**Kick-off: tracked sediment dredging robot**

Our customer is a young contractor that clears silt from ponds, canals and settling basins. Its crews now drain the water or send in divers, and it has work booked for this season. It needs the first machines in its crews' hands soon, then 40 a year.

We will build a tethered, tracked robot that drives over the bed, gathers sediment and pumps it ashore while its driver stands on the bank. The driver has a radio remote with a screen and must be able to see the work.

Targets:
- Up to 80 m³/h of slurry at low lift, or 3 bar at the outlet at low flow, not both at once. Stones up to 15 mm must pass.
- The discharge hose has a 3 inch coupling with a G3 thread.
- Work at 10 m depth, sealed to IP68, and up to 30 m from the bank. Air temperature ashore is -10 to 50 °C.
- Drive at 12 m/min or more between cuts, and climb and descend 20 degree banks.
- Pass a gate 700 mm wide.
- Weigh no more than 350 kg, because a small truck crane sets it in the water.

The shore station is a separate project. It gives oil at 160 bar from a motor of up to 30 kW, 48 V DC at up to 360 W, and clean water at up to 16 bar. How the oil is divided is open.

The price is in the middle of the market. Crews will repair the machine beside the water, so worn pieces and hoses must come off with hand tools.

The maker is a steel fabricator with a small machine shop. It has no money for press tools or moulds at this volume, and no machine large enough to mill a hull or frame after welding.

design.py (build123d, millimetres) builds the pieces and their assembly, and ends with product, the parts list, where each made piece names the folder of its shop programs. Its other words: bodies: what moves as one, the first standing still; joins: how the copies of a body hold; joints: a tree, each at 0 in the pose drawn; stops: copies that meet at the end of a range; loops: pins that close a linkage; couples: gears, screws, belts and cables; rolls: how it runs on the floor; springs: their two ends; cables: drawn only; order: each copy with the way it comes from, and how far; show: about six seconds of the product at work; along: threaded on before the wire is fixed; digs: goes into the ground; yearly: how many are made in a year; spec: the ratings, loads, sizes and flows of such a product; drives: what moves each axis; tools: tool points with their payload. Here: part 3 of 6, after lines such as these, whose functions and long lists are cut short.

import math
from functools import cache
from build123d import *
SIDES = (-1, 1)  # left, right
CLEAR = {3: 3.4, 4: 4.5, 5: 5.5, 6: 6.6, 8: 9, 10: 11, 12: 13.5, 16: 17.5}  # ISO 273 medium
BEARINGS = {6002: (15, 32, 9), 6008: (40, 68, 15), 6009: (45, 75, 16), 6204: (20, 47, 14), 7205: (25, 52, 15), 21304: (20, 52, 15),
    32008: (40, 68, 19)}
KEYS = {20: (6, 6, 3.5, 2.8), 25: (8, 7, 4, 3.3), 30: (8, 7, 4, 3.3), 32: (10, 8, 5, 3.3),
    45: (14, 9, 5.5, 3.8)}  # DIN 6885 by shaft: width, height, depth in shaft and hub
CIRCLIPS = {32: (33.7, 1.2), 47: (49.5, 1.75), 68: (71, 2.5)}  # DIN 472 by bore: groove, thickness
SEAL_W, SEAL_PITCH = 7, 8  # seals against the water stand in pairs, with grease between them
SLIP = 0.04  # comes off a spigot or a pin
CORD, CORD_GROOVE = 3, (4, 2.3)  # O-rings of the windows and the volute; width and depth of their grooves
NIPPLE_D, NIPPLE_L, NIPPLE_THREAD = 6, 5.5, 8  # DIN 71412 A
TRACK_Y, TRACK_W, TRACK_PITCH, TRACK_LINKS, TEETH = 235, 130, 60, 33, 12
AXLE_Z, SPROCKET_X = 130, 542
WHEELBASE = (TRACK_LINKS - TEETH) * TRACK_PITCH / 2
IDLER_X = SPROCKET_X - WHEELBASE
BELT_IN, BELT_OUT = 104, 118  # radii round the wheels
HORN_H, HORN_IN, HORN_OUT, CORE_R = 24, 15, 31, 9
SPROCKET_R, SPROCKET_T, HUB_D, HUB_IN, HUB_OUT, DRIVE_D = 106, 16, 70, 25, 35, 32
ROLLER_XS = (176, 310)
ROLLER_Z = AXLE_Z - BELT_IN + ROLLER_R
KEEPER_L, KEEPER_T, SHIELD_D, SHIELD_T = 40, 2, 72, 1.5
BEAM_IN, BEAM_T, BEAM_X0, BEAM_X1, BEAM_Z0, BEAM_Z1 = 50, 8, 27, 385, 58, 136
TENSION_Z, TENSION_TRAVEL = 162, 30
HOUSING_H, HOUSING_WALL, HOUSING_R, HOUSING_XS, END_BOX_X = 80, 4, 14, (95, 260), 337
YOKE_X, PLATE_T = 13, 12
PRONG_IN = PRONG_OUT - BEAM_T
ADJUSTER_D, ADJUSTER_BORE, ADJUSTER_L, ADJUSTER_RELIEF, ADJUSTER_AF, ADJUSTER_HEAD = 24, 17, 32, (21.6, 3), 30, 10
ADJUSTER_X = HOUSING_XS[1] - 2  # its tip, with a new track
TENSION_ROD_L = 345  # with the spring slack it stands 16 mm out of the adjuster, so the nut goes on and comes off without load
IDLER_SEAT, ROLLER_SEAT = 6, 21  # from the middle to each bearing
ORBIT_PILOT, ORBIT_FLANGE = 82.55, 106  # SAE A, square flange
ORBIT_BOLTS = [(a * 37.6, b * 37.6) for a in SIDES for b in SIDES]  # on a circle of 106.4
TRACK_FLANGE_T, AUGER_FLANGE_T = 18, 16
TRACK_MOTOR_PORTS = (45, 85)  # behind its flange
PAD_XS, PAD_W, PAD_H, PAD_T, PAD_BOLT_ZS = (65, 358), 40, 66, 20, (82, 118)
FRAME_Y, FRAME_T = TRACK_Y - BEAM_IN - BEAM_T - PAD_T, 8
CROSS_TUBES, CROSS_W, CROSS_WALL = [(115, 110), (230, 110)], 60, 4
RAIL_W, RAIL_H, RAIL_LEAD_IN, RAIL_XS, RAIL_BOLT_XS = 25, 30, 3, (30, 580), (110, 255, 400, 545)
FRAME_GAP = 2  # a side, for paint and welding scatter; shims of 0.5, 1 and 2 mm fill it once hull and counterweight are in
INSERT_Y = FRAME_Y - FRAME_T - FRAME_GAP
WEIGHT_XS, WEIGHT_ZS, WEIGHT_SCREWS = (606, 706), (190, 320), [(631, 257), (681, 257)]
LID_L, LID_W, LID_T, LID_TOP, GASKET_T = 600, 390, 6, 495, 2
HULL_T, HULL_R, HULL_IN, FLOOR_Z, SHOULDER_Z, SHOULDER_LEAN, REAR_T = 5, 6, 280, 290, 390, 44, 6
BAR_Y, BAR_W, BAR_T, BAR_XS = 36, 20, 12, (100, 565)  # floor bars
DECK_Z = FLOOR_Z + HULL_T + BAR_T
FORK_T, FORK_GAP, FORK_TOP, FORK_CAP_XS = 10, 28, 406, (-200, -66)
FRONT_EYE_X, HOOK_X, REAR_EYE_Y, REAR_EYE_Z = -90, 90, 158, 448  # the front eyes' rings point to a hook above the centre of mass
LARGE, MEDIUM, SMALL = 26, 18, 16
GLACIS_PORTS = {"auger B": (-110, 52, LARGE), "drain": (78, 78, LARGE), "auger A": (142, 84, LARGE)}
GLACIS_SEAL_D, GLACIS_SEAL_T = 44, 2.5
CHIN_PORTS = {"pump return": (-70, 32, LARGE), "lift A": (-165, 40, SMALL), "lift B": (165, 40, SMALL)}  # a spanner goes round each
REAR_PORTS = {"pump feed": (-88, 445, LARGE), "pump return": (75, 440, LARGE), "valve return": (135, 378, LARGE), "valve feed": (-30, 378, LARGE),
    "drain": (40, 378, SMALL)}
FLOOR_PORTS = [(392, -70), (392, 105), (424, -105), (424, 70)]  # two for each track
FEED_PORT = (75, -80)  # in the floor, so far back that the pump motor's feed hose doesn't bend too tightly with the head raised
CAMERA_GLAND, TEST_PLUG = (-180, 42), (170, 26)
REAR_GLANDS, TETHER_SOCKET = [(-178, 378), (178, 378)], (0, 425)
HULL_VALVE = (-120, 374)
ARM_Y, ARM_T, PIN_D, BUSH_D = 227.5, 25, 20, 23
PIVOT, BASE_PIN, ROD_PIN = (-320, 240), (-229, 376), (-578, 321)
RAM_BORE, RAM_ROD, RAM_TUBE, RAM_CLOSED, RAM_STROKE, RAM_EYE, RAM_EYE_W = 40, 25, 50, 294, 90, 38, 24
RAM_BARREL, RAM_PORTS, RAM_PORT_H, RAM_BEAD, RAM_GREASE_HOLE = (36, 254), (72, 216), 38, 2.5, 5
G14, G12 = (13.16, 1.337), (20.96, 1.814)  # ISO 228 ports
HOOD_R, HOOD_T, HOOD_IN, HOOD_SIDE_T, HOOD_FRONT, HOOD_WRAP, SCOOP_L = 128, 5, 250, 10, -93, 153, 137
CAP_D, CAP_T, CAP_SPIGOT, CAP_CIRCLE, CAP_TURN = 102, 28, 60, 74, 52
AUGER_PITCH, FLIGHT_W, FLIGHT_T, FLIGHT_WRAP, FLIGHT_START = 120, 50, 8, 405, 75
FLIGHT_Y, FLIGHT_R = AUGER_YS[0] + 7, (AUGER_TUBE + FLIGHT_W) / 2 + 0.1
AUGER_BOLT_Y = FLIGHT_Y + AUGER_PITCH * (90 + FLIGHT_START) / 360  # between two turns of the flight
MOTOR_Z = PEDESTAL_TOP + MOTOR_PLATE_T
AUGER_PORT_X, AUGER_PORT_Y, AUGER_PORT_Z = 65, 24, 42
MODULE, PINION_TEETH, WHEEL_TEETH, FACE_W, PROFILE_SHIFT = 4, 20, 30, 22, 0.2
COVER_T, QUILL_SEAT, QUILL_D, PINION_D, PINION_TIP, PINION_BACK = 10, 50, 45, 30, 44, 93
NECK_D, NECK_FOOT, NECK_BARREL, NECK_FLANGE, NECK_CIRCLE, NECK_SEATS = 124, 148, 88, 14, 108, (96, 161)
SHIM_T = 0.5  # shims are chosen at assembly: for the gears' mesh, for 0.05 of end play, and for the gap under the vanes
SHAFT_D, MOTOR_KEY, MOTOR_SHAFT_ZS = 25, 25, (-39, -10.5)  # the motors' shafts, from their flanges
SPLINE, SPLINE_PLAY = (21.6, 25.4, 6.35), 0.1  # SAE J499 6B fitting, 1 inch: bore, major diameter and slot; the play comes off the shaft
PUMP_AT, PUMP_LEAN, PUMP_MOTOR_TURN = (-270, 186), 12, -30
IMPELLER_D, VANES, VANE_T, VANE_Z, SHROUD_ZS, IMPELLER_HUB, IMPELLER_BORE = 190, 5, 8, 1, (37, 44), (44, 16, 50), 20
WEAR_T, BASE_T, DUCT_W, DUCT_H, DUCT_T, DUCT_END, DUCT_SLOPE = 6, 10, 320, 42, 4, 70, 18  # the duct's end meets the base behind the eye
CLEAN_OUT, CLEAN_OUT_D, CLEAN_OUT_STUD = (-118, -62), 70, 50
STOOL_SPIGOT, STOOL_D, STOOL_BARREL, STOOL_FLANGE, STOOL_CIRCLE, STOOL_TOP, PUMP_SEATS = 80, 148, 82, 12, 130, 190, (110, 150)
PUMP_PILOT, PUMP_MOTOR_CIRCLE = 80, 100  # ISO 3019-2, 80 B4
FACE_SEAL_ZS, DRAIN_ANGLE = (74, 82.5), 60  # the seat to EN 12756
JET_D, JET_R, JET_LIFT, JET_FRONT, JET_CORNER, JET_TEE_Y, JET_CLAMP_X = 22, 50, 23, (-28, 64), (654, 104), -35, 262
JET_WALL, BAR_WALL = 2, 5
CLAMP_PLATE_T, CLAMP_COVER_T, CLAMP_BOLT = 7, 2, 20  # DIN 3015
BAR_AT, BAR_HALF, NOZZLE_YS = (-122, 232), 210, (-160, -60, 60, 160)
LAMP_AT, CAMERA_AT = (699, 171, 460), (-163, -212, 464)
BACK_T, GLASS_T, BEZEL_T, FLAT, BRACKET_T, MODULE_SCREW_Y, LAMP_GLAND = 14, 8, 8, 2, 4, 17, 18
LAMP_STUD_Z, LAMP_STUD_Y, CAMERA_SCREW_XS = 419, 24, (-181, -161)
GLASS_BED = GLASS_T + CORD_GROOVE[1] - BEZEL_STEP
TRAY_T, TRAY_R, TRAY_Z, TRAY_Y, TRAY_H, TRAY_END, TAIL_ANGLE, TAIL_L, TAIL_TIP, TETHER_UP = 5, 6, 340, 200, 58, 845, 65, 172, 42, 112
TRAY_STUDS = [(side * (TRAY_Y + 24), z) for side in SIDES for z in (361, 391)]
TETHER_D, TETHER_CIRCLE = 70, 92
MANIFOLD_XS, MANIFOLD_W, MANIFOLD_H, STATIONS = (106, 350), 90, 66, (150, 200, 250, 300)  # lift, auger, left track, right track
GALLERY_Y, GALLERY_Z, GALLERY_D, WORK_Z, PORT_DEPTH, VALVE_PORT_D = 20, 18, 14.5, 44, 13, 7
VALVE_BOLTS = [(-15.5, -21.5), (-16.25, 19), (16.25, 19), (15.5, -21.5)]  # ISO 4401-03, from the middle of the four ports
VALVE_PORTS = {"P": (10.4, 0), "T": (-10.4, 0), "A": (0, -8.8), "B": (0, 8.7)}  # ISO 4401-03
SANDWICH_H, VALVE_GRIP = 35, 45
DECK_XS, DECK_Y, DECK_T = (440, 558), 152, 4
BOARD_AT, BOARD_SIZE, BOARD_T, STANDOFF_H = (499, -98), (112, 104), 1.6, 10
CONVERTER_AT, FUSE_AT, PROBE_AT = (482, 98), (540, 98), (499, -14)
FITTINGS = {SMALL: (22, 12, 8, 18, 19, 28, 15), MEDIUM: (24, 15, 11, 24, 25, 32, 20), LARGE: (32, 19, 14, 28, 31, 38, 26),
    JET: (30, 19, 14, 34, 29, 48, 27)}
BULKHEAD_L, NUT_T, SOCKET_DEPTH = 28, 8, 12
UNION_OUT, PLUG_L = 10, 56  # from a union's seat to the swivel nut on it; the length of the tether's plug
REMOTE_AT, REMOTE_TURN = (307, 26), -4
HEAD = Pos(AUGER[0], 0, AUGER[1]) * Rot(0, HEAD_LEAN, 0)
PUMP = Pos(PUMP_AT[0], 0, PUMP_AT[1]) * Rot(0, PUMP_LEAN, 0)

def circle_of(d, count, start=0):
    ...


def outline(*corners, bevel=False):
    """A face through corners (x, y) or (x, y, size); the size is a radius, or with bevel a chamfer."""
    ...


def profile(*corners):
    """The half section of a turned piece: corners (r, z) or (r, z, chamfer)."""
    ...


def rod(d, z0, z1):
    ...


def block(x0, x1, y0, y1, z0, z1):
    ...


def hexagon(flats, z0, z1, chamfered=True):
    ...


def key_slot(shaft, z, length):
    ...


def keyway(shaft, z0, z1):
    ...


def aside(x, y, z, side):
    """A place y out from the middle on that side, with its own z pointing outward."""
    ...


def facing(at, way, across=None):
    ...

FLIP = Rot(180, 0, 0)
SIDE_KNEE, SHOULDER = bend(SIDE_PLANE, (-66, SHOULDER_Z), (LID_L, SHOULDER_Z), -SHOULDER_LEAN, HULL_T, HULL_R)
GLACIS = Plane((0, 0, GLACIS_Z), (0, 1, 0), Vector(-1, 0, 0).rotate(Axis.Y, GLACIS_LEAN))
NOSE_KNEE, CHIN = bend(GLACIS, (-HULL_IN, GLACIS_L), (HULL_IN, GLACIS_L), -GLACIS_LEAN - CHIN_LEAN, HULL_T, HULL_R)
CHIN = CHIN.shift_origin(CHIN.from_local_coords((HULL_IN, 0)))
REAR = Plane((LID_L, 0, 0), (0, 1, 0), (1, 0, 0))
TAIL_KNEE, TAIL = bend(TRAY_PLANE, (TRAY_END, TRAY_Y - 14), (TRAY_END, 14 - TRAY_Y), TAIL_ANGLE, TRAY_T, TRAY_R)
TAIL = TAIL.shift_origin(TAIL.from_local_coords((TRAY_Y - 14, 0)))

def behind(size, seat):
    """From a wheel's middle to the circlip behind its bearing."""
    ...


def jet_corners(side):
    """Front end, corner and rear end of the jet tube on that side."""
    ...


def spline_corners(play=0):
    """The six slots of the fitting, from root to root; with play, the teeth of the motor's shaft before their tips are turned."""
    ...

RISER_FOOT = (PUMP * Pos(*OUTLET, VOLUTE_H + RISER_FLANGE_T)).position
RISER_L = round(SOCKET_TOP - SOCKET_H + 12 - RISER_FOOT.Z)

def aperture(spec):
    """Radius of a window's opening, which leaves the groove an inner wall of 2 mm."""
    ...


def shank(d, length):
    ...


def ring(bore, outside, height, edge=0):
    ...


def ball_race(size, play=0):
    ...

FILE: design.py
@cache
def outer_ring(size):
    bore, outside, width = BEARINGS[size]
    with BuildPart() as part:
        add(ring(bore + 0.32 * (outside - bore) + 0.6, outside, width, 0.4))
        add(ball_race(size, 0.02), mode=Mode.SUBTRACT)
    return part.part


def taper_race(z):
    """Radius of the outer raceway of a 32008, z from the outer ring's back."""
    return 27.6 + z * math.tan(math.radians(14))


def make_pinion_bearing_inner_ring():
    bore, _, width = BEARINGS[32008]
    with BuildPart() as cone:
        revolve(profile((bore / 2, 0, 0.4), (23.5, 0), (23.5, 2), (taper_race(2) - 0.02, 2), (taper_race(14.5) - 0.02, 14.5), (27.5, 16),
            (27.5, width), (bore / 2, width, 0.4)), Axis.Z)
    return cone.part


def make_pinion_bearing_outer_ring():
    outside = BEARINGS[32008][1] / 2
    with BuildPart() as cup:
        revolve(profile((taper_race(0), 0), (outside, 0, 0.4), (outside, 14.5), (taper_race(14.5), 14.5)), Axis.Z)
    return cup.part


@cache
def lip_seal(d, outside):
    """Its open side is at +z."""
    r, big, w = d / 2, outside / 2, SEAL_W
    with BuildPart() as seal:
        revolve(profile((r + 1.5, 0), (big, 0, 0.6), (big, w, 0.6), (big - 1.8, w), (big - 1.8, 2), (r + 2.4, 2), (r + 2.4, w - 0.4),
            (r + 1.5, w - 0.4), (r, w - 2), (r + 1.4, 2)), Axis.Z)
    return seal.part


@cache
def o_ring(bore, cord):
    with BuildPart() as seal:
        Torus((bore + cord) / 2, cord / 2)
    return seal.part


@cache
def key(shaft, length):
    """DIN 6885 A"""
    with BuildPart() as part:
        with BuildSketch():
            SlotOverall(length, KEYS[shaft][0])
        extrude(amount=KEYS[shaft][1])
    return part.part


@cache
def circlip(bore):
    """DIN 472"""
    groove, thickness = CIRCLIPS[bore]
    with BuildPart() as clip:
        with BuildSketch():
            Circle(groove / 2)
            with Locations((0.8, 0)):
                Circle(groove / 2 - (3.4 if bore < 60 else 5), mode=Mode.SUBTRACT)
            Rectangle(groove, 7, align=(Align.MIN, Align.CENTER), mode=Mode.SUBTRACT)
        extrude(amount=thickness)
    return clip.part


@cache
def plug(d, length, collar, socket):
    """DIN 908"""
    with BuildPart() as part:
        revolve(profile((0, 0), (collar / 2, 0), (collar / 2, 3, 0.5), (0, 3)), Axis.Z)
        add(shank(d, length))
        add(hexagon(socket, -3, 3, chamfered=False), mode=Mode.SUBTRACT)
    return part.part


def make_grease_nipple():
    """DIN 71412 A"""
    with BuildPart() as nipple:
        add([shank(NIPPLE_D, NIPPLE_L), hexagon(7, 0, 3)])
        revolve(profile((0, 3), (3, 3), (2.45, 4.4), (2.45, 5.8), (3.25, 6.8), (3.25, 7.9), (1.6, 10.5), (0, 10.5)), Axis.Z)
        add(rod(2.5, -NIPPLE_L, 3), mode=Mode.SUBTRACT)
    return nipple.part


def lifting_eye(d):
    """DIN 580"""
    collar, bow, length = {12: (30, 12, 20.5), 16: (35, 14, 27)}[d]
    with BuildPart() as eye:
        revolve(profile((0, 0), (collar / 2, 0), (collar / 2, 0.36 * d), (0.3 * d, 0.8 * d), (0, 0.8 * d)), Axis.Z)
        add(shank(d, length))
        with Locations(Location((0, 0, collar / 2 + bow), (90, 0, 0))):
            Torus((collar + bow) / 2, bow / 2)
    return eye.part


def make_cable_gland():
    with BuildPart() as gland:
        add([shank(SMALL, 14), hexagon(20, 0, 5), rod(15, 5, 7), hexagon(19, 7, 15)])
        revolve(Plane.XZ * outline((0, 15), (9, 15), (9, 21, 4), (0, 21)), Axis.Z)
        Hole(4.5)
    return gland.part


def make_vent_plug():
    with BuildPart() as vent:
        add([shank(SMALL, 14), hexagon(22, 0, 7), rod(14, 7, 14)])
    return vent.part


def make_hull_valve():
    """Lets the oil of a burst hose out before it lifts the lid; the water's pressure holds it shut."""
    with BuildPart() as valve:
        add([shank(LARGE, 16), hexagon(32, 0, 10), rod(30, 10, 28)])
        add(rod(18, -16, 8), mode=Mode.SUBTRACT)
        with Locations(Pos(0, 0, 19)):
            with PolarLocations(15, 6):
                Cylinder(4.5, 8, rotation=(0, 90, 0), mode=Mode.SUBTRACT)
    return valve.part


def make_tether_socket():
    with BuildPart() as receptacle:
        add([shank(SMALL, 16), hexagon(22, 0, 8), rod(SMALL, 8, UNION_OUT + SOCKET_DEPTH)])
    return receptacle.part


def make_tether_plug():
    with BuildPart() as connector:
        revolve(profile((0, SOCKET_DEPTH), (SMALL / 2, SOCKET_DEPTH), (SMALL / 2, 0), (11, 0, 1), (11, 28, 1), (8, 28), (8, 40), (5.5, PLUG_L),
            (0, PLUG_L)), Axis.Z)
    return connector.part


def make_tension_rod():
    with BuildPart() as stud:
        add(shank(16, TENSION_ROD_L))
    return stud.part


def make_weld_stud():
    with BuildPart() as stud:
        add(Pos(0, 0, 16) * shank(8, 16))
        chamfer(stud.edges().sort_by(Axis.Z)[-1], 0.6)
    return stud.part


def make_standoff():
    with BuildPart() as post:
        add([hexagon(5.5, 0, STANDOFF_H), shank(3, 6)])
        add(rod(3, 3, STANDOFF_H), mode=Mode.SUBTRACT)
    return post.part


# ---------------------------------------------------------------- hose ends


def elbow(size, angle):
    r = FITTINGS[size][3]
    return Pos(r, 0, 0) * Rot(0, angle, 0) * Pos(-r, 0, 0)


def mouth(size, male=True, angle=0):
    """Where the hose leaves a hose end."""
    return Pos(0, 0, 16 if male else 24) * elbow(size, angle) * Pos(0, 0, FITTINGS[size][5] + 4 * bool(angle))


@cache
def hose_end(size, stud=None, angle=0):
    """A crimped end: with stud (d, length) it screws into a port, without it has a swivel nut. An elbow turns toward +x."""
    flats, tube, bore, r, ferrule, grip, _ = FITTINGS[size]
    head, out = 10 if stud else 18, mouth(size, bool(stud), angle)
    with BuildPart() as end:
        add([hexagon(flats, 0, head), rod(tube, head, head + 6)])
        if stud:
            add(shank(*stud))
        else:
            add(rod(size, 0, SOCKET_DEPTH), mode=Mode.SUBTRACT)
        add(rod(bore, -BULKHEAD_L, head + 6), mode=Mode.SUBTRACT)
        if angle:
            with BuildSketch(Plane.XY.offset(head + 6)):
                Circle(tube / 2)
                Circle(bore / 2, mode=Mode.SUBTRACT)
            revolve(axis=Axis((r, 0, head + 6), (0, 1, 0)), revolution_arc=angle)
            add(out * Pos(0, 0, -grip - 4) * ring(bore, tube, 4))
        add(out * Pos(0, 0, -grip) * ring(bore, ferrule, grip, 1))
    return end.part


@cache
def union(size, stud):
    """Stands with its stud (d, length) in a port or a wall, and takes a swivel nut, so that no hose has to turn."""
    with BuildPart() as body:
        add([hexagon(FITTINGS[size][0], 0, NUT_T), shank(*stud), rod(size, NUT_T, UNION_OUT + SOCKET_DEPTH)])
        Hole(FITTINGS[size][2] / 2)
    return body.part


BANJO_MOUTH = Pos(62, 0, 9) * Rot(0, 90, 0)


def make_banjo():
    with BuildPart() as banjo:
        revolve(Plane.XZ * outline((0, 0), (12, 0, 1), (12, 2), (10, 2), (14, 9, 7), (10, 16), (11, 16), (11, 18), (0, 18)), Axis.Z)
        add([shank(G14[0], 11), hexagon(19, 18, 27)])
        add([BANJO_MOUTH * rod(11, -55, -30), BANJO_MOUTH * Pos(0, 0, -34) * ring(6, 18, 34, 1)])
    return banjo.part


CHECK_ANGLE, CHECK_L = 75, 80
CHECK_START = Pos(0, 0, 24) * elbow(LARGE, CHECK_ANGLE) * Pos(0, 0, 48)


def make_check_valve():
    """In the return line: slurry that falls back down its hose cannot turn the pump backward."""
    with BuildPart() as valve:
        add(hexagon(32, 0, CHECK_L))
        add([rod(G12[0], 0, 16), rod(12, 0, CHECK_L), rod(G12[0], CHECK_L - 16, CHECK_L)], mode=Mode.SUBTRACT)
    return valve.part


def make_check_valve_elbow():
    with BuildPart() as elbow_end:
        add([shank(G12[0], 14), hexagon(30, 0, 10), hexagon(27, 11, 24), rod(19, 10, 11)])
        with BuildSketch(Plane.XY.offset(24)):
            Circle(9.5)
        revolve(axis=Axis((FITTINGS[LARGE][3], 0, 24), (0, 1, 0)), revolution_arc=CHECK_ANGLE)
        add([CHECK_START * part for part in (rod(19, -48, -14), hexagon(27, -14, 0), FLIP * shank(G12[0], 14))])
    return elbow_end.part


TEE_ENDS = [turn * Pos(0, 0, 16) for turn in (FLIP, Pos(), Rot(0, 90, 0))]


def make_lift_tee():
    """A tee with a swivel hose end on each of its three stubs."""
    with BuildPart() as tee:
        add([hexagon(20, -10, 10).rotate(Axis.Z, 30), rod(SMALL + 1, -17, 17), TEE_ENDS[2] * rod(SMALL + 1, -10, 1)])
        add([place * hose_end(SMALL) for place in TEE_ENDS])
        add([rod(10, -20, 20), TEE_ENDS[2] * rod(7, -16, 4)], mode=Mode.SUBTRACT)
    return tee.part


JET_INLET = Rot(0, 90, 0) * Pos(0, 0, 34)


def make_jet_tee():
    with BuildPart() as tee:
        add([rod(26, -24, 24), hexagon(30, 24, 40), hexagon(30, -40, -24), Rot(0, 90, 0) * rod(22, 0, 24), Rot(0, 90, 0) * hexagon(27, 18, 34)])
        add([rod(JET_D, 12, 40), rod(JET_D, -40, -12), rod(16, -12, 12), Rot(0, 90, 0) * rod(14, 0, 34), JET_INLET * rod(G12[0], -14, 0)],
            mode=Mode.SUBTRACT)
    return tee.part


def make_jet_nozzle():
    with BuildPart() as nozzle:
        add([shank(8, BAR_WALL), hexagon(12, 0, 8)])
        revolve(profile((0, 8), (4.5, 8), (3, 18), (0, 18)), Axis.Z)
        Hole(1)
    return nozzle.part


def clamp_slab(z0, z1, hole):
    with BuildPart() as slab:
        with BuildSketch(Plane.XY.offset(z0)):
            RectangleRounded(32, 58, 4)
            with Locations((0, -CLAMP_BOLT), (0, CLAMP_BOLT)):
                Circle(hole / 2, mode=Mode.SUBTRACT)
        extrude(amount=z1 - z0)
    return slab.part


def make_clamp_half():
    with BuildPart() as half:
        add(clamp_slab(0.2, JET_LIFT - CLAMP_PLATE_T, CLEAR[6]))
        add(Rot(0, 90, 0) * rod(JET_D, -20, 20), mode=Mode.SUBTRACT)
    return half.part


def make_tether_head():
    """Moulded over the tether, on a stainless flange, where its hoses and cable fan out."""
    with BuildPart() as head:
        revolve(profile((0, 10), (TETHER_D / 2 - 0.5, 10, 2), (TETHER_D / 2 - 0.5, 0), (53, 0), (53, -10, 1), (32, -10), (25, -45), (0, -45)), Axis.Z)
        with Locations(*circle_of(TETHER_CIRCLE, 3, 90)):
            Hole(6 / 2)
    return head.part


# ---------------------------------------------------------------- bought drives


def link_place(k):
    """The middle of link k on the track's inner face, counted from the sprocket's back; its z points outward."""
    radius, run = TEETH * TRACK_PITCH / (2 * math.pi), (k * TRACK_PITCH + TEETH * TRACK_PITCH / 4) % (TRACK_LINKS * TRACK_PITCH)
    half = TRACK_LINKS * TRACK_PITCH / 2
    back, run = run < half, run % half
    arc = min(run, math.pi * radius)
    wheel = Pos(SPROCKET_X if back else IDLER_X, 0, AXLE_Z)
    return wheel * Rot(0, (180 if back else 0) - math.degrees(arc / radius), 0) * Pos(arc - run, 0, BELT_IN)


def make_rubber_track():
    belt = BELT_OUT - BELT_IN
    with BuildPart() as link:
        with BuildSketch(Plane.XZ):
            add(outline((-17, 3), (-9, -HORN_H, 2), (9, -HORN_H, 2), (17, 3)))
        extrude(amount=HORN_OUT, both=True)
        add(block(-20, 20, -HORN_IN, HORN_IN, -HORN_H, 3), mode=Mode.SUBTRACT)
        with BuildSketch(Plane.XZ):
            add(outline((-CORE_R, 3), (-CORE_R, -2 * CORE_R, CORE_R - 1), (CORE_R, -2 * CORE_R, CORE_R - 1), (CORE_R, 3)))
        extrude(amount=HORN_IN, both=True)
    with BuildPart() as lug:
        for z, w, edge in ((belt - 4, 19, 0.5), (AXLE_Z - BELT_IN, 11, 4)):
            with BuildSketch(Plane.XY.offset(z)):
                y = TRACK_W / 2 - edge
                add(outline((-w + 6, -y), (w + 6, -y), (w - 3, -18), (w - 3, 18), (w + 6, y), (-w + 6, y), (-w + 1, 18), (-w + 1, -18)))
        loft(ruled=True)
    with BuildPart() as track:
        with BuildSketch(Plane.XZ):
            with Locations(((SPROCKET_X + IDLER_X) / 2, AXLE_Z)):
                SlotCenterToCenter(WHEELBASE, 2 * BELT_OUT)
                SlotCenterToCenter(WHEELBASE, 2 * BELT_IN, mode=Mode.SUBTRACT)
        extrude(amount=TRACK_W / 2, both=True)
        with Locations(*[link_place(k + 0.5) for k in range(TRACK_LINKS)]):
            add(block(-13, 13, -13, 13, -3, belt + 1), mode=Mode.SUBTRACT)  # windows for the teeth
        with Locations(*[link_place(k) for k in range(TRACK_LINKS)]):
            add([link.part, lug.part])
    return track.part

def make_track_motor():
    with BuildPart() as motor:
        revolve(profile((0, 14), ((ORBIT_PILOT - SLIP) / 2, 14, 1), ((ORBIT_PILOT - SLIP) / 2, -14), (46, -14), (46, -104), (50, -104, 1),
            (50, -150, 4), (0, -150)), Axis.Z)
        with Locations(*ORBIT_BOLTS):
            add(rod(21, -150, -TRACK_FLANGE_T), mode=Mode.SUBTRACT)  # room for the screws
        with BuildSketch():
            RectangleRounded(ORBIT_FLANGE, ORBIT_FLANGE, 15)
            with Locations(*ORBIT_BOLTS):
                Circle(CLEAR[12] / 2, mode=Mode.SUBTRACT)
        extrude(amount=-TRACK_FLANGE_T)
        add(block(-58, -30, -20, 20, -102, -28))
        with Locations(*[Pos(-58, 0, -z) * Rot(0, -90, 0) for z in TRACK_MOTOR_PORTS]):
            add(rod(SMALL, -14, 0), mode=Mode.SUBTRACT)
        add(rod(38.1, -60, 14), mode=Mode.SUBTRACT)
    return motor.part


TRACK_MOTOR_Y = TRACK_Y - BEAM_IN
HUB_FROM_MOTOR = BEAM_IN - HUB_IN
DRIVE_END, DRIVE_KEY_Z = BEAM_IN + HUB_OUT - 1, BEAM_IN + (HUB_OUT - HUB_IN) / 2


def make_track_motor_shaft():
    with BuildPart() as shaft:
        revolve(profile((0, -59.9), (19, -59.9), (19, HUB_FROM_MOTOR), ((DRIVE_D - SLIP) / 2, HUB_FROM_MOTOR), ((DRIVE_D - SLIP) / 2, DRIVE_END, 1),
            (0, DRIVE_END)), Axis.Z)
        add([key_slot(DRIVE_D, DRIVE_KEY_Z, 50), rod(12, DRIVE_END - 26, DRIVE_END)], mode=Mode.SUBTRACT)
    return shaft.part


MOTOR_KEY_Z = MOTOR_SHAFT_ZS[0] + MOTOR_KEY / 2 + 2


def motor_shaft(d):
    """From the flange's face."""
    tip, shoulder = MOTOR_SHAFT_ZS
    return Solid.revolve(profile((0, tip), (d / 2, tip, 1), (d / 2, shoulder), (16, shoulder), (16, 39.9), (0, 39.9)), 360, Axis.Z)


def make_auger_motor_shaft():
    with BuildPart() as shaft:
        add(motor_shaft(SPLINE[0] - SPLINE_PLAY))
        with BuildSketch(Plane.XY.offset(MOTOR_SHAFT_ZS[1])):
            add(outline(*spline_corners(SPLINE_PLAY)))
            Circle((SPLINE[1] - SPLINE_PLAY) / 2, mode=Mode.INTERSECT)
        extrude(amount=MOTOR_SHAFT_ZS[0] - MOTOR_SHAFT_ZS[1] + 1)
    return shaft.part


def make_pump_motor_shaft():
    with BuildPart() as shaft:
        add(motor_shaft(SHAFT_D))
        add(key_slot(SHAFT_D, MOTOR_KEY_Z, MOTOR_KEY), mode=Mode.SUBTRACT)
    return shaft.part


def make_auger_motor():
    pilot = (ORBIT_PILOT - SLIP) / 2
    with BuildPart() as motor:
        with BuildSketch():
            RectangleRounded(ORBIT_FLANGE, ORBIT_FLANGE, 11)
            with Locations(*ORBIT_BOLTS):
                Circle(CLEAR[10] / 2, mode=Mode.SUBTRACT)
        extrude(amount=AUGER_FLANGE_T)
        revolve(profile((0, -6), (pilot, -6, 1), (pilot, 0), (44, 0), (44, 58), (52, 66), (52, 84), (55, 84, 1), (55, 106, 1), (53, 106), (53, 107),
            (57, 107, 1), (57, 128, 2), (0, 128)), Axis.Z)
        add(block(25, AUGER_PORT_X, -40, 40, 26, 60))
        with Locations(*ORBIT_BOLTS):
            add(rod(21, AUGER_FLANGE_T, 55), mode=Mode.SUBTRACT)  # room for the bolts
        with Locations(*circle_of(86, 7, 12)):
            add(hexagon(13, 128, 134))
        add(hexagon(19, 128, 136))
        add(hexagon(8, 131, 136, chamfered=False), mode=Mode.SUBTRACT)
        with Locations(*[Pos(AUGER_PORT_X, side * AUGER_PORT_Y, AUGER_PORT_Z) * Rot(0, 90, 0) for side in SIDES]):
            add(rod(G12[0], -16, 0), mode=Mode.SUBTRACT)
        add(rod(32.1, -6, 40), mode=Mode.SUBTRACT)
    return motor.part


PUMP_FEED = facing((0, -44, 132), (0, -1, 0), (0, 0, -1))
PUMP_RETURN = facing((-54, 0, 123), (-1, 0, 0), (0, -1, -0.55))
PUMP_DRAIN = facing((0, 40, 156), (0, 0, 1), (-1, -0.15, 0))


def make_pump_motor():
    pilot = (PUMP_PILOT - SLIP) / 2
    with BuildPart() as motor:
        revolve(profile((0, -7), (pilot, -7, 1), (pilot, 0), (58, 0, 1), (58, 12, 1), (39, 12), (39, 30), (42, 36), (42, 122, 4), (0, 122)), Axis.Z)
        for z in (36, 45):  # the ribbed band at the housing's joint
            add(rod(87, z, z + 2))
        with Locations(Pos(0, 0, 41.5)):
            with PolarLocations(42, 12):
                Box(2.6, 3, 7)
        with BuildSketch(Plane.XY.offset(98)):
            SlotCenterToCenter(50, 60)
        extrude(amount=40)
        with BuildSketch(Plane.XY.offset(138)):  # pockets between the cover's ribs
            with Locations((-25, 0), (25, 0)):
                Circle(25)
            Rectangle(56, 60, mode=Mode.SUBTRACT)
            with GridLocations(1, 16, 1, 2):
                Rectangle(120, 4, mode=Mode.SUBTRACT)
        extrude(amount=-6, mode=Mode.SUBTRACT)
        with BuildSketch(Plane.YZ):
            add(outline((-44, 108, 3), (54, 108, 3), (54, 156, 6), (-44, 156, 6)))
        extrude(amount=24, both=True)
        add(block(-55, -54, -20, 20, 98, 138), mode=Mode.SUBTRACT)
        with Locations((0, -22), (0, 10)):  # relief and flushing valves
            add([rod(28, 156, 159), hexagon(19, 159, 169)])
        with Locations(*circle_of(PUMP_MOTOR_CIRCLE, 4, 45)):
            add(rod(CLEAR[8], 0, 12), mode=Mode.SUBTRACT)
        add([PUMP_FEED * rod(G12[0], -16, 0), PUMP_RETURN * rod(G12[0], -16, 0), PUMP_DRAIN * rod(SMALL, -14, 0), rod(32.1, -7, 40)],
            mode=Mode.SUBTRACT)
    return motor.part


def make_ram_barrel():
    (back, front), r = RAM_BARREL, RAM_TUBE / 2
    with BuildPart() as barrel:
        add(Rot(0, 90, 0) * Solid.revolve(profile((0, back), (r, back, 4), (r, front - 14), (r - 1, front - 13), (r, front - 12), (r, front, 2),
            (0, front)), 360, Axis.Z))
        with Locations(*[(x, 0, 0) for x in RAM_PORTS]):
            add(Solid.revolve(profile((0, 0), (13, 0), (13, RAM_PORT_H, 1), (0, RAM_PORT_H)), 360, Axis.Z))
        fillet(barrel.edges(Select.LAST).filter_by(GeomType.BSPLINE), 2 * RAM_BEAD)  # the ports' welds
        add(Pos(back + 12, 0, 0) * Rot(0, 90, 0) * Solid.make_torus(r - 1, RAM_BEAD))  # the bottom's weld
        with Locations(*[(x, 0, 0) for x in RAM_PORTS]):
            add(rod(G14[0], RAM_PORT_H - 12, RAM_PORT_H), mode=Mode.SUBTRACT)
        with BuildSketch(Plane.XZ):
            add(outline((-RAM_EYE / 2, -RAM_EYE / 2, RAM_EYE / 2), (back, -RAM_EYE / 2), (back, RAM_EYE / 2),
                (-RAM_EYE / 2, RAM_EYE / 2, RAM_EYE / 2)))
            Circle(PIN_D / 2 + 0.03, mode=Mode.SUBTRACT)
        extrude(amount=RAM_EYE_W / 2, both=True)
        add(rod(RAM_GREASE_HOLE, 0, RAM_EYE), mode=Mode.SUBTRACT)
        add([Rot(0, 90, 0) * rod(RAM_BORE, 56, 56 + 64 + RAM_STROKE), Rot(0, 90, 0) * rod(RAM_ROD + 0.1, 56, front)], mode=Mode.SUBTRACT)
    return barrel.part


def make_ram_rod():
    with BuildPart() as piston:
        add([Rot(0, 90, 0) * rod(RAM_BORE - 0.1, 56, 56 + 64), Rot(0, 90, 0) * rod(RAM_ROD, 56, RAM_CLOSED - 28),
            Rot(0, 90, 0) * rod(RAM_EYE_W - 1, 56, RAM_CLOSED - 12)])
        with BuildSketch(Plane.XZ):
            with Locations((RAM_CLOSED, 0)):
                Circle(RAM_EYE / 2)
                Circle(PIN_D / 2 + 0.03, mode=Mode.SUBTRACT)
        extrude(amount=RAM_EYE_W / 2, both=True)
        add(Pos(RAM_CLOSED, 0, 0) * rod(RAM_GREASE_HOLE, 0, RAM_EYE), mode=Mode.SUBTRACT)
    return piston.part


def bevel_gear(teeth, mate, shift, hubs, ends, bore):
    """Straight bevel gear with its apex at the origin; the teeth are involutes on the back cone."""
    cone, pressure = math.atan2(teeth, mate), math.radians(20)
    slant = MODULE * math.hypot(teeth, mate) / 2
    pitch, toe = slant * math.tan(cone), 1 - FACE_W / slant
    base, tip, root = pitch * math.cos(pressure), pitch + MODULE * (0.95 + shift), pitch - MODULE * (1.25 - shift)
    involute = lambda r: math.tan(a := math.acos(min(base / r, 1))) - a
    half = lambda r: (MODULE * (math.pi / 2 + 2 * shift * math.tan(pressure)) - 0.2) / (2 * pitch) + involute(pitch) - involute(r)
    on_cone = lambda r, side=0, k=1: Vector((q := r * math.cos(side * half(r))) * math.cos(cone), r * math.sin(side * half(r)),
        slant * math.cos(cone) - (q - pitch) * math.sin(cone)) * k

    def section(k):
        low = max(base, root)
        flanks = [[on_cone(r, side, k) for r in (low, (low + tip) / 2, tip)] for side in SIDES]
        feet = [on_cone(root - 1.5, side, k) for side in SIDES]
        lines = [(feet[0], flanks[0][0]), (flanks[0][2], flanks[1][2]), (flanks[1][0], feet[1]), (feet[1], feet[0])]
        return Wire([*(Edge.make_three_point_arc(*f) for f in flanks), *(Edge.make_line(*l) for l in lines)])

    flat = lambda p: (p.X, p.Z)
    heel, nose, back = on_cone(root, 0, 1.005), on_cone(root, 0, toe - 0.005), on_cone(root - 5, 0, 1.005)
    front = [(bore / 2, ends[0], 0.5), *([(hubs[0] / 2, ends[0], 1), (hubs[0] / 2, nose.Z)] if hubs[0] else [(nose.X - 2, ends[0])])]
    with BuildPart() as gear:
        revolve(profile(*front, flat(nose), flat(heel), flat(back), (hubs[1] / 2, back.Z), (hubs[1] / 2, ends[1], 0.5), (bore / 2, ends[1], 0.6)),
            Axis.Z)
        with PolarLocations(0, teeth):
            add(Solid.make_loft([section(toe), section(1)], ruled=True))
        add(keyway(bore, -ends[1], ends[1]), mode=Mode.SUBTRACT)
    return gear.part


def make_bevel_pinion():
    return bevel_gear(PINION_TEETH, WHEEL_TEETH, PROFILE_SHIFT, (0, 50), (PINION_TIP - SHIM_T, PINION_BACK), PINION_D)


def make_bevel_wheel():
    """Its back bears on the inner ring only."""
    return bevel_gear(WHEEL_TEETH, PINION_TEETH, -PROFILE_SHIFT, (64, 54), (-8, QUILL_SEAT), QUILL_D)


def make_face_seal_rotor():
    low, top = IMPELLER_HUB[2] + SHIM_T, FACE_SEAL_ZS[0]
    coils = [(19 if k % 2 else 17, low + 4 + 1.4 * k) for k in range(9)]
    with BuildPart() as rotor:
        revolve(profile((SHAFT_D / 2, low), (19.5, low), (19.5, low + 3), *coils, (19.5, top - 7), (19.5, top - 2), (17, top - 2), (17, top),
            (SHAFT_D / 2, top)), Axis.Z)
    return rotor.part


# ---------------------------------------------------------------- bought valves and electrics


def valve_block(height, length, counterbore=0):
    with BuildPart() as valve:
        with BuildSketch():
            RectangleRounded(46, length, 2)
            with Locations(*VALVE_BOLTS):
                Circle(CLEAR[5] / 2, mode=Mode.SUBTRACT)
        extrude(amount=height)
        for port in VALVE_PORTS.values():
            with Locations(port):
                add(rod(7, 0, 10 if counterbore else height), mode=Mode.SUBTRACT)
        if counterbore:
            with Locations(*VALVE_BOLTS):
                add(rod(9.5, height - counterbore, height), mode=Mode.SUBTRACT)
    return valve.part


def make_sandwich_valve():
    with BuildPart() as valve:
        add(valve_block(SANDWICH_H, 96))
        with Locations(*[aside(0, 48, SANDWICH_H / 2, side) for side in SIDES]):
            add([hexagon(22, 0, 8), rod(14, 8, 22)])
    return valve.part


def make_solenoid_valve():
    with BuildPart() as valve:
        add(valve_block(VALVE_GRIP + 5, 76, 5))
        with Locations(*[aside(0, 38, 24, side) for side in SIDES]):
            add([rod(44, 0, 56), rod(30, 56, 68)])
        with Locations((0, -66), (0, 66)):
            add(block(-14, 14, -14, 14, 38, 64))  # EN 175301 plugs
    return valve.part


def eared_box(size, holes):
    with BuildPart() as unit:
        with BuildSketch():
            RectangleRounded(size[0], size[1], 3)
        extrude(amount=size[2])
        with BuildSketch():
            RectangleRounded(16, 2 * holes[1][1] + 12, 3)
            with Locations(*holes):
                Circle(CLEAR[4] / 2, mode=Mode.SUBTRACT)
        extrude(amount=3)
    return unit.part


def make_leak_probe():
    with BuildPart() as probe:
        add([shank(8, BAR_T + DECK_T - 2), hexagon(12, 0, 4)])
    return probe.part


def window_glass(spec):
    with BuildPart() as glass:
        add(rod(spec["glass"], 0, GLASS_T))
    return glass.part


def window_unit(spec, height):
    """The lamp's LED module or the camera's, with a lens on top and a way for its two screws."""
    with BuildPart() as unit:
        revolve(profile((0, 0), (spec["room"] / 2 - 1, 0), (spec["room"] / 2 - 1, 4), (12, 4), (12, height - 24), (aperture(spec) - 5, height - 3),
            (aperture(spec) - 5, height), (0, height - 6)), Axis.Z)
        with Locations((0, -MODULE_SCREW_Y), (0, MODULE_SCREW_Y)):
            Hole(CLEAR[4] / 2)
            add(rod(8, 4, height), mode=Mode.SUBTRACT)
    return unit.part


# ---------------------------------------------------------------- radio remote, from the middle of its underside


def make_remote_case():
    with BuildPart() as case:
        for z, w, d, r in ((0, 186, 122, 14), (44, 222, 146, 18), (52, 238, 160, 18), (108, 240, 162, 18)):
            with BuildSketch(Plane.XY.offset(z)):
                RectangleRounded(w, d, r)
        loft(ruled=True)
        with BuildSketch(Plane.XZ.offset(75)):  # the belly's recess
            add(outline((-86, 58, 6), (86, 58, 6), (92, 112), (-92, 112)))
        extrude(amount=10, mode=Mode.SUBTRACT)
        with Locations(*[(a * 103, b * 80, 78) for a in SIDES for b in SIDES]):  # ribs beside the corners
            Box(6, 8, 48)
        for side in SIDES:
            with BuildSketch(Plane.YZ.offset(side * 113)):  # ribs under the guards
                add(guard_arch(-1))
                add(guard_arch(-8), mode=Mode.SUBTRACT)
            extrude(amount=7, both=True)
    return case.part


def guard_arch(grow):
    return outline((-72 - grow, 100), (-80 - grow, 140 + grow / 2, 20 + grow), (-10, 182 + grow, 70 + grow), (66 + grow, 176 + grow, 30 + grow),
        (72 + grow, 100))


def make_remote_guard():
    with BuildPart() as guard:
        with BuildSketch(Plane.YZ):
            add(guard_arch(10))
            add(guard_arch(-1), mode=Mode.SUBTRACT)
            with Locations((0, 100)):
                Rectangle(220, 17, mode=Mode.SUBTRACT)
        extrude(amount=14, both=True)
        flanks = guard.faces().sort_by(Axis.X)
        fillet([edge for flank in (flanks[0], flanks[-1]) for edge in flank.outer_wire().edges() if edge.length > 15], 3)
    return guard.part


def make_remote_latch():
    """The battery's catch, on the left side."""
    with BuildPart() as latch:
        with BuildSketch(Plane.YZ.offset(-120)):
            with Locations((-22, 78)):
                RectangleRounded(52, 40, 5)
        extrude(amount=-6)
        add(block(-129, -126, -40, -4, 62, 68))
    return latch.part


BELT_BAR = Pos(0, -84, 124) * Rot(0, 90, 0)
LEVER_XS = (-74, -42, 48, 80)


def make_remote_panel():
    with BuildPart() as panel:
        with BuildSketch(Plane.XY.offset(108)):
            RectangleRounded(208, 148, 6)
        extrude(amount=6)
        add([BELT_BAR * rod(17, -105, 105), block(-100, 100, -84, -70, 112, 121)])
        with Locations(*[(x, -50, 114) for x in (-76, -52, -24, 6, 38, 62, 86)]):  # toggles
            add([hexagon(11, 0, 3), rod(4, 3, 15)])
        with Locations((2, -6, 114), (2, 10, 114)):  # pilot lamps
            add(rod(7, 0, 3))
    return panel.part


def make_remote_lever():
    with BuildPart() as lever:
        add(block(-15.5, 15.5, -24, 24, 0, 3))
        for z, w, d in ((3, 26, 36), (9, 27, 34), (12, 21, 28), (16, 25, 30), (20, 19, 22), (24, 22, 24), (30, 16, 12), (52, 19, 9)):
            with BuildSketch(Plane.XY.offset(z)):
                RectangleRounded(w, d, 3)
        loft(ruled=True)
    return lever.part


def make_remote_stop_button():
    with BuildPart() as button:
        revolve(Plane.XZ * outline((0, 0), (11, 0), (11, 6), (19, 6), (19, 14, 5), (0, 15)), Axis.Z)
    return button.part


MONITOR = Pos(0, 66, 132) * Rot(78, 0, 0)


def make_remote_monitor():
    with BuildPart() as monitor:
        with BuildSketch(Plane(MONITOR)):
            RectangleRounded(182, 124, 6, align=(Align.CENTER, Align.MIN))
        extrude(amount=11, both=True)
        add(MONITOR * block(-78, 78, 22, 112, 9, 12), mode=Mode.SUBTRACT)
        add([MONITOR * block(x - 4, x + 4, 8, 12, 10, 12) for x in (-24, -12, 0, 12, 24)])
        add(block(-45, 45, 58, 73, 114, 136))
    return monitor.part


def make_remote_screen():
    with BuildPart() as screen:
        add(MONITOR * block(-78, 78, 22, 112, 9, 10))
    return screen.part


def strap_place(stations, k):
    """The place at k (0 to 1) along a strap through stations (middle, way across), with its x across."""
    spacing = [n / (len(stations) - 1) for n in range(len(stations))]
    middle, edge = (Edge.make_spline([Vector(at) + Vector(across) * out for at, across in stations], parameters=spacing) for out in (0, 20))
    at, rim = (Vector(line.geom_adaptor().Value(k)) for line in (middle, edge))
    return facing(at, Vector(middle.geom_adaptor().DN(k, 1)), rim - at)


def webbing(stations):
    with BuildPart() as strap:
        for k in range(25):
            with BuildSketch(Plane(strap_place(stations, k / 24))):
                Rectangle(40, 2)
        loft()
    return strap.part


PAD = facing((-216, -122, 27), (0.22, -1, 0), (1, 0.2, 0.62))


def make_remote_strap_pad():
    with BuildPart() as pad:
        for z, w, t in ((-92, 44, 8), (-80, 60, 18), (0, 64, 22), (70, 60, 18), (84, 44, 8)):
            with BuildSketch(Plane(PAD).offset(z)):
                SlotOverall(w, t)
        loft(ruled=True)
    return pad.part


LEFT_STRAP = [((-40, -94, 122), (1, 0, 0)), ((-38, -99, 88), (1, 0, 0)), ((-24, -112, 48), (1, -0.1, 0)), ((-8, -138, 16), (1, -0.2, 0)),
    ((-16, -174, 8), (0.8, -0.6, 0)), ((-58, -196, 7.5), (0, -1, 0)), ((-106, -178, 7.5), (-0.1, -1, 0)), ((-150, -190, 8), (0.2, -1, 0)),
    ((-196, -194, 20), (0.2, -0.95, 0.1))]
RIGHT_STRAP = [((64, -94, 122), (1, 0, 0)), ((72, -106, 88), (1, 0, 0)), ((76, -140, 54), (1, -0.1, 0)), ((56, -184, 34), (0.8, -0.55, -0.2)),
    ((12, -198, 28), (0, -0.8, -0.5)), ((-36, -172, 29), (-0.4, -0.7, -0.55)), ((-96, -120, 24), (-0.4, -0.5, -0.7)),
    ((-156, -64, 22), (-0.3, -0.4, -0.85)), ((-230, -42, 26), (-0.05, -0.3, -0.95))]


def make_remote_strap():
    with BuildPart() as strap:
        add([webbing(LEFT_STRAP), make_remote_strap_pad(), webbing(RIGHT_STRAP)])
    return strap.part


def make_remote_buckle():
    with BuildPart() as buckle:
        add(block(-25, 25, -4, 4, -17, 17))
        add([block(-21, 21, -4, 4, -13, 13), block(-21, 21, -2, 2, -17, 17)], mode=Mode.SUBTRACT)
    return buckle.part

# ---------------------------------------------------------------- where the copies stand; left before right


def up(places, z):
    return [place * Pos(0, 0, z) for place in places]


def on(places, points, z=0):
    return [place * Pos(x, y, z) for place in places for x, y in points]


def across(y, x=0, z=0):
    return [Pos(x, side * y, z) for side in SIDES]


def outward(x, y, z, base=Pos()):
    return [base * aside(x, y, z, side) for side in SIDES]


def both_faces(places, z):
    return [place * turn * Pos(0, 0, z) for place in places for turn in (FLIP, Pos())]


def beside(places, y):
    """On the inner and the outer side of each place."""
    return [place * Pos(0, s * math.copysign(y, place.position.Y), 0) for place in places for s in SIDES]


def port(plane, y, s, wall, toward=(0, 0, 1)):
    """An opening in a wall of the hull, on its outer face; an elbow there turns toward the way given."""
    return facing(plane.from_local_coords((y, s, wall)), plane.z_dir, toward)


def inside(place, depth):
    return place * Pos(0, 0, -depth) * FLIP


TO_REAR = Rot(0, 90, 0)
IDLERS, SPROCKETS, TRACK_MOTORS = outward(IDLER_X, TRACK_Y, AXLE_Z), outward(SPROCKET_X, TRACK_Y, AXLE_Z), outward(SPROCKET_X, TRACK_MOTOR_Y, AXLE_Z)
ROLLERS = [aside(x, TRACK_Y, ROLLER_Z, side) for side in SIDES for x in ROLLER_XS]
ADJUSTERS = [place * TO_REAR for place in across(TRACK_Y, ADJUSTER_X + ADJUSTER_L, TENSION_Z)]
PAD_BOLTS = [aside(x, FRAME_Y - FRAME_T, z, side) * FLIP for side in SIDES for x in PAD_XS for z in PAD_BOLT_ZS]
RAIL_BOLTS = [aside(x, FRAME_Y, FLOOR_Z - RAIL_H / 2, side) for side in SIDES for x in RAIL_BOLT_XS]
WEIGHT_BOLTS = [aside(x, FRAME_Y, z, side) for side in SIDES for x, z in WEIGHT_SCREWS]
PIN_Y = ARM_Y + FORK_GAP / 2 + FORK_T + 0.3
PINS = [*outward(PIVOT[0], PIN_Y, PIVOT[1]), *outward(BASE_PIN[0], PIN_Y, BASE_PIN[1]),
    *outward(ROD_PIN[0], PIN_Y - (FORK_GAP - ARM_T) / 2, ROD_PIN[1])]
RAM_WAY = Vector(ROD_PIN[0] - BASE_PIN[0], 0, ROD_PIN[1] - BASE_PIN[1]).normalized()
RAMS = [facing((BASE_PIN[0], side * ARM_Y, BASE_PIN[1]), RAM_WAY.rotate(Axis.Y, 90), RAM_WAY) for side in SIDES]
BANJOS = [ram * Pos(x, 0, RAM_PORT_H) * Rot(0, 0, turn) for ram, turns in zip(RAMS, ((-24, 5), (126, 175))) for x, turn in zip(RAM_PORTS, turns)]
LIFT_TEES = [facing((-331, -17, 440), (0.62, 0.59, 0.51), (0.77, -0.56, -0.29)),
    facing((-414, -57, 388), (0.75, 0.57, 0.34), (0.49, -0.13, -0.86))]  # they hang in their hoses
HEAD_SIDES = outward(0, 0, 0, HEAD)
QUILL, ON_HEXAGON = HEAD_SIDES[1], Rot(0, 0, 30)
END_CAPS = [place * Pos(0, 0, HOOD_IN + HOOD_SIDE_T) * Rot(0, 0, -side * (CAP_TURN + 45)) for side, place in zip(SIDES, HEAD_SIDES)]
CROSS_BOLTS = [place * Pos(0, 0, AUGER_BOLT_Y) * Rot(0, -90, 0) for place in HEAD_SIDES]
AUGER_MOTOR = HEAD * Pos(0, 0, MOTOR_Z)
FLIGHTS = [place * Pos(0, 0, FLIGHT_Y) * Rot(0, 0, side * FLIGHT_START) for side, place in zip(SIDES, HEAD_SIDES)]
AUGER_PORTS = [AUGER_MOTOR * facing((AUGER_PORT_X, side * AUGER_PORT_Y, AUGER_PORT_Z), (1, 0, 0), way)
    for side, way in ((1, (0, 0, 1)), (-1, (0, -1, 0.7)))]
BAR = HEAD * facing((BAR_AT[0], 0, BAR_AT[1]), (0, 1, 0), (0, 0, -1))
BAR_ENDS = [HEAD * facing((BAR_AT[0], side * (BAR_HALF - SOCKET_DEPTH), BAR_AT[1]), (0, side, 0), (1, 0, -0.02)) for side in SIDES]
PUMP_TOP = PUMP * Pos(0, 0, STOOL_TOP)
PUMP_MOTOR = PUMP_TOP * Rot(0, 0, PUMP_MOTOR_TURN)
CHECK = PUMP_MOTOR * PUMP_RETURN * CHECK_START
MOTOR_PORTS = [AUGER_PORTS[0], PUMP_MOTOR * PUMP_FEED, AUGER_PORTS[1]]
MOTOR_ENDS, DRAIN_END = up(MOTOR_PORTS, UNION_OUT), PUMP_MOTOR * PUMP_DRAIN * Pos(0, 0, UNION_OUT)
DUCT_COVERS = outward(CLEAN_OUT[0], DUCT_W / 2, CLEAN_OUT[1], PUMP)
COVER_STUDS = on(DUCT_COVERS, [(side * CLEAN_OUT_STUD, 0) for side in SIDES])
NECK_TOP = HEAD * Pos(0, 0, NECK_SEATS[1] + BEARINGS[32008][2])  # the upper bearing's back
SOCKET = Pos(RISER_FOOT) * Pos(0, 0, RISER_L)
JET_LINES = [jet_corners(side) for side in SIDES]
JET_ENDS = [facing(front, front - corner) * Pos(0, 0, -SOCKET_DEPTH) for front, corner, _ in JET_LINES]
CLAMPS = [facing(front + (corner - front) * (JET_CLAMP_X - front.X) / (corner.X - front.X), (0, -side * SHOULDER.z_dir.Y, SHOULDER.z_dir.Z),
    corner - front) for side, (front, corner, _) in zip(SIDES, JET_LINES)]
LAMPS = [place * TO_REAR for place in across(LAMP_AT[1], LAMP_AT[0], LAMP_AT[2])]
LAMP_FEET = [place * TO_REAR for place in across(LAMP_AT[1], LID_L, LAMP_STUD_Z)]
CAMERAS = [Pos(CAMERA_AT) * Rot(0, -90, 0)]
STUDS = [*[Pos(LID_L, y, z) * TO_REAR for y, z in TRAY_STUDS], *on(LAMP_FEET, [(0, side * LAMP_STUD_Y) for side in SIDES])]
FRONT_EYES = [facing((FRONT_EYE_X, side * ARM_Y, FORK_TOP), (0, 0, 1), (HOOK_X - FRONT_EYE_X, -side * ARM_Y, 0)) for side in SIDES]
REAR_EYES = [place * TO_REAR for place in across(REAR_EYE_Y, LID_L, REAR_EYE_Z)]
TETHER = Location(TAIL) * Pos(0, TETHER_UP, 0)
VALVES = [Pos(x, 0, DECK_Z + MANIFOLD_H) for x in STATIONS]
WORK_PORTS = [aside(x, MANIFOLD_W / 2, DECK_Z + WORK_Z, side) for x in STATIONS for side in SIDES]
AUGER_LINES = [facing((place * Pos(0, 0, UNION_OUT)).position, Plane(place).z_dir, (-1, 0, 0.5)) for place in WORK_PORTS[2:4]]  # over the lift's
INLETS = [place * TO_REAR for place in across(GALLERY_Y, MANIFOLD_XS[1], DECK_Z + GALLERY_Z)]
TRACK_PORTS = [motor * Pos(-58, 0, -z) * Rot(0, -90, 0) for motor in TRACK_MOTORS for z in TRACK_MOTOR_PORTS]
DECK = Pos(0, 0, DECK_Z + DECK_T)
BOARD, CONVERTER, FUSE, PROBE = (DECK * Pos(*at) for at in (BOARD_AT, CONVERTER_AT, FUSE_AT, PROBE_AT))
REMOTE = Pos(*REMOTE_AT, LID_TOP) * Rot(0, 0, REMOTE_TURN)

# Every hose passes the hull in a bulkhead union, and comes off it from outside: its place, the wall's thickness and the thread
BULKHEADS = {
    **{"front " + name: (port(GLACIS, y, s, HULL_T + GLACIS_SEAL_T), HULL_T + GLACIS_SEAL_T, size) for name, (y, s, size) in GLACIS_PORTS.items()},
    **{"front " + name: (port(CHIN, y, s, HULL_T), HULL_T, size) for name, (y, s, size) in CHIN_PORTS.items()},
    **{"rear " + name: (port(REAR, y, z, 0), REAR_T, size) for name, (y, z, size) in REAR_PORTS.items()},
    **{f"floor {k}": (facing((x, y, FLOOR_Z), (0, 0, -1), (0, y, 0)), HULL_T, SMALL) for k, (x, y) in enumerate(FLOOR_PORTS)},
    "floor pump feed": (facing((*FEED_PORT, FLOOR_Z), (0, 0, -1), (1, 0, 0)), HULL_T, LARGE),
}
# The hose ends that are elbows: their angle, and the way that they turn
BENDS = {
    ("outer", "front auger A"): (45, (0, 0.3, 1)),
    ("inner", "front auger A"): (45, (0, -0.4, 1)),
    ("inner", "front auger B"): (30, (0, 0, 1)),
    ("outer", "front pump return"): (30, (0, 0, 1)),
    ("inner", "rear valve return"): (45, (0, -1, -0.2)),
    ("inner", "rear valve feed"): (30, (0, 0.15, -1)),
    ("outer", "floor pump feed"): (90, (-1, -0.3, 0)),
    ("inner", "floor pump feed"): (90, (0.3, -1, 0)),
    **{("outer", f"floor {k}"): (90, (-1, 0, 0)) for k in range(len(FLOOR_PORTS))},
    **{("inner", f"floor {k}"): (90, (0, y, 0)) for k, (_, y) in enumerate(FLOOR_PORTS)},
}
SWIVELS = {"Large swivel end": (LARGE, 0), "Large swivel bend": (LARGE, 30), "Large half elbow": (LARGE, 45), "Large swivel elbow": (LARGE, 90),
    "Small swivel end": (SMALL, 0), "Small swivel elbow": (SMALL, 90)}
GLANDS = [port(GLACIS, *CAMERA_GLAND, HULL_T), *[port(REAR, y, z, 0) for y, z in REAR_GLANDS]]
LAMP_GLANDS = [*[lamp * Pos(LAMP_GLAND, 0, 0) * FLIP for lamp in LAMPS], CAMERAS[0] * FLIP]
VENT, RELIEF, INLET = port(GLACIS, *TEST_PLUG, HULL_T), port(REAR, *HULL_VALVE, 0), port(REAR, *TETHER_SOCKET, 0)


def bulkheads(size):
    return [place for place, _, d in BULKHEADS.values() if d == size]


def swivel(face, name):
    """Place, size and angle of the hose end on the outer or the inner end of a bulkhead union."""
    place, _, size = BULKHEADS[name]
    place = place * Pos(0, 0, UNION_OUT) if face == "outer" else inside(place, BULKHEAD_L - SOCKET_DEPTH)
    angle, way = BENDS.get((face, name), (0, Plane(place).x_dir))
    return facing(place.position, Plane(place).z_dir, way), size, angle


def swivels(piece):
    """Which ends of which unions take that piece."""
    return [(face, name) for face in ("outer", "inner") for name in BULKHEADS if swivel(face, name)[1:] == SWIVELS[piece]]


def lock_nuts(size):
    return [inside(place, wall) for place, wall, d in BULKHEADS.values() if d == size]


def window(name, spec, places):
    """One O-ring seals under the glass; a second, under the bezel, is its cushion."""
    length, bed, squeezed = spec["length"], spec["length"] - GLASS_BED, CORD_GROOVE[1]
    return {
        f"{name} housing": places,
        f"{name} module": up(places, BACK_T),
        f"{name} module screw": on(places, [(0, side * MODULE_SCREW_Y) for side in SIDES], BACK_T + 4),
        f"{name} O-ring": [*up(places, bed - squeezed / 2), *up(places, bed + GLASS_T + squeezed / 2)],
        f"{name} glass": up(places, bed),
        f"{name} bezel": up(places, length),
        f"{name} bezel screw": on(places, circle_of(spec["circle"], spec["screws"], 180 / spec["screws"]), length + BEZEL_T - 4),
        f"{name} pivot screw": [pivot for place in places for pivot in outward(0, spec["body"] / 2 - FLAT + BRACKET_T, spec["pivot"], place)],
    }


def bearing(name, places):
    return {f"{name} inner ring": places, f"{name} outer ring": places}


AT = {
    "Frame side": across(FRAME_Y - FRAME_T / 2),
    "Cross tube": [Pos(x, FRAME_T - FRAME_Y, z) * Rot(0, 0, 90) for x, z in CROSS_TUBES],
    "Counterweight": [Pos()],
    "Weight shim": across(INSERT_Y + FRAME_GAP / 2),
    "Weight washer": WEIGHT_BOLTS,
    "Weight screw": up(WEIGHT_BOLTS, 2.5),
    "Beam plate": beside(across(TRACK_Y), BEAM_IN + BEAM_T / 2),
    "Tensioner housing": across(TRACK_Y, HOUSING_XS[0], TENSION_Z),
    "Spring seat": across(TRACK_Y, HOUSING_XS[1], TENSION_Z),
    "Beam end box": across(TRACK_Y, END_BOX_X, TENSION_Z),
    "Beam end plate": across(TRACK_Y, BEAM_X1),
    "Track motor plate": TRACK_MOTORS,
    "Beam pad": [Pos(x, side * (FRAME_Y + PAD_T / 2), 0) for side in SIDES for x in PAD_XS],
    "Pad washer": PAD_BOLTS,
    "Pad screw": up(PAD_BOLTS, 2.5),
    "Track roller": ROLLERS,
    "Roller axle": ROLLERS,
    **bearing("Roller bearing", both_faces(ROLLERS, ROLLER_SEAT)),
    "Roller circlip": both_faces(ROLLERS, behind(6002, ROLLER_SEAT)[0] + 0.05),
    "Roller seal": [place for roller in ROLLERS for z in behind(6002, ROLLER_SEAT)[1:] for place in both_faces([roller], z)],
    "Axle keeper": both_faces(ROLLERS, BEAM_IN + BEAM_T),

    "Roller washer": both_faces(ROLLERS, BEAM_IN + BEAM_T + KEEPER_T),
    "Roller bolt": both_faces(ROLLERS, BEAM_IN + BEAM_T + KEEPER_T + 1.6),
    "Idler yoke": across(TRACK_Y, YOKE_X, TENSION_Z),
    "Tensioner slider": across(TRACK_Y, YOKE_X + PLATE_T, TENSION_Z),
    "Idler prong": beside(across(TRACK_Y, IDLER_X, AXLE_Z), PRONG_IN + BEAM_T / 2),
    "Tension rod": [place * Rot(0, -90, 0) for place in across(TRACK_Y, YOKE_X - 9, TENSION_Z)],
    "Jam nut": [place * Rot(0, -90, 0) for place in across(TRACK_Y, YOKE_X, TENSION_Z)],
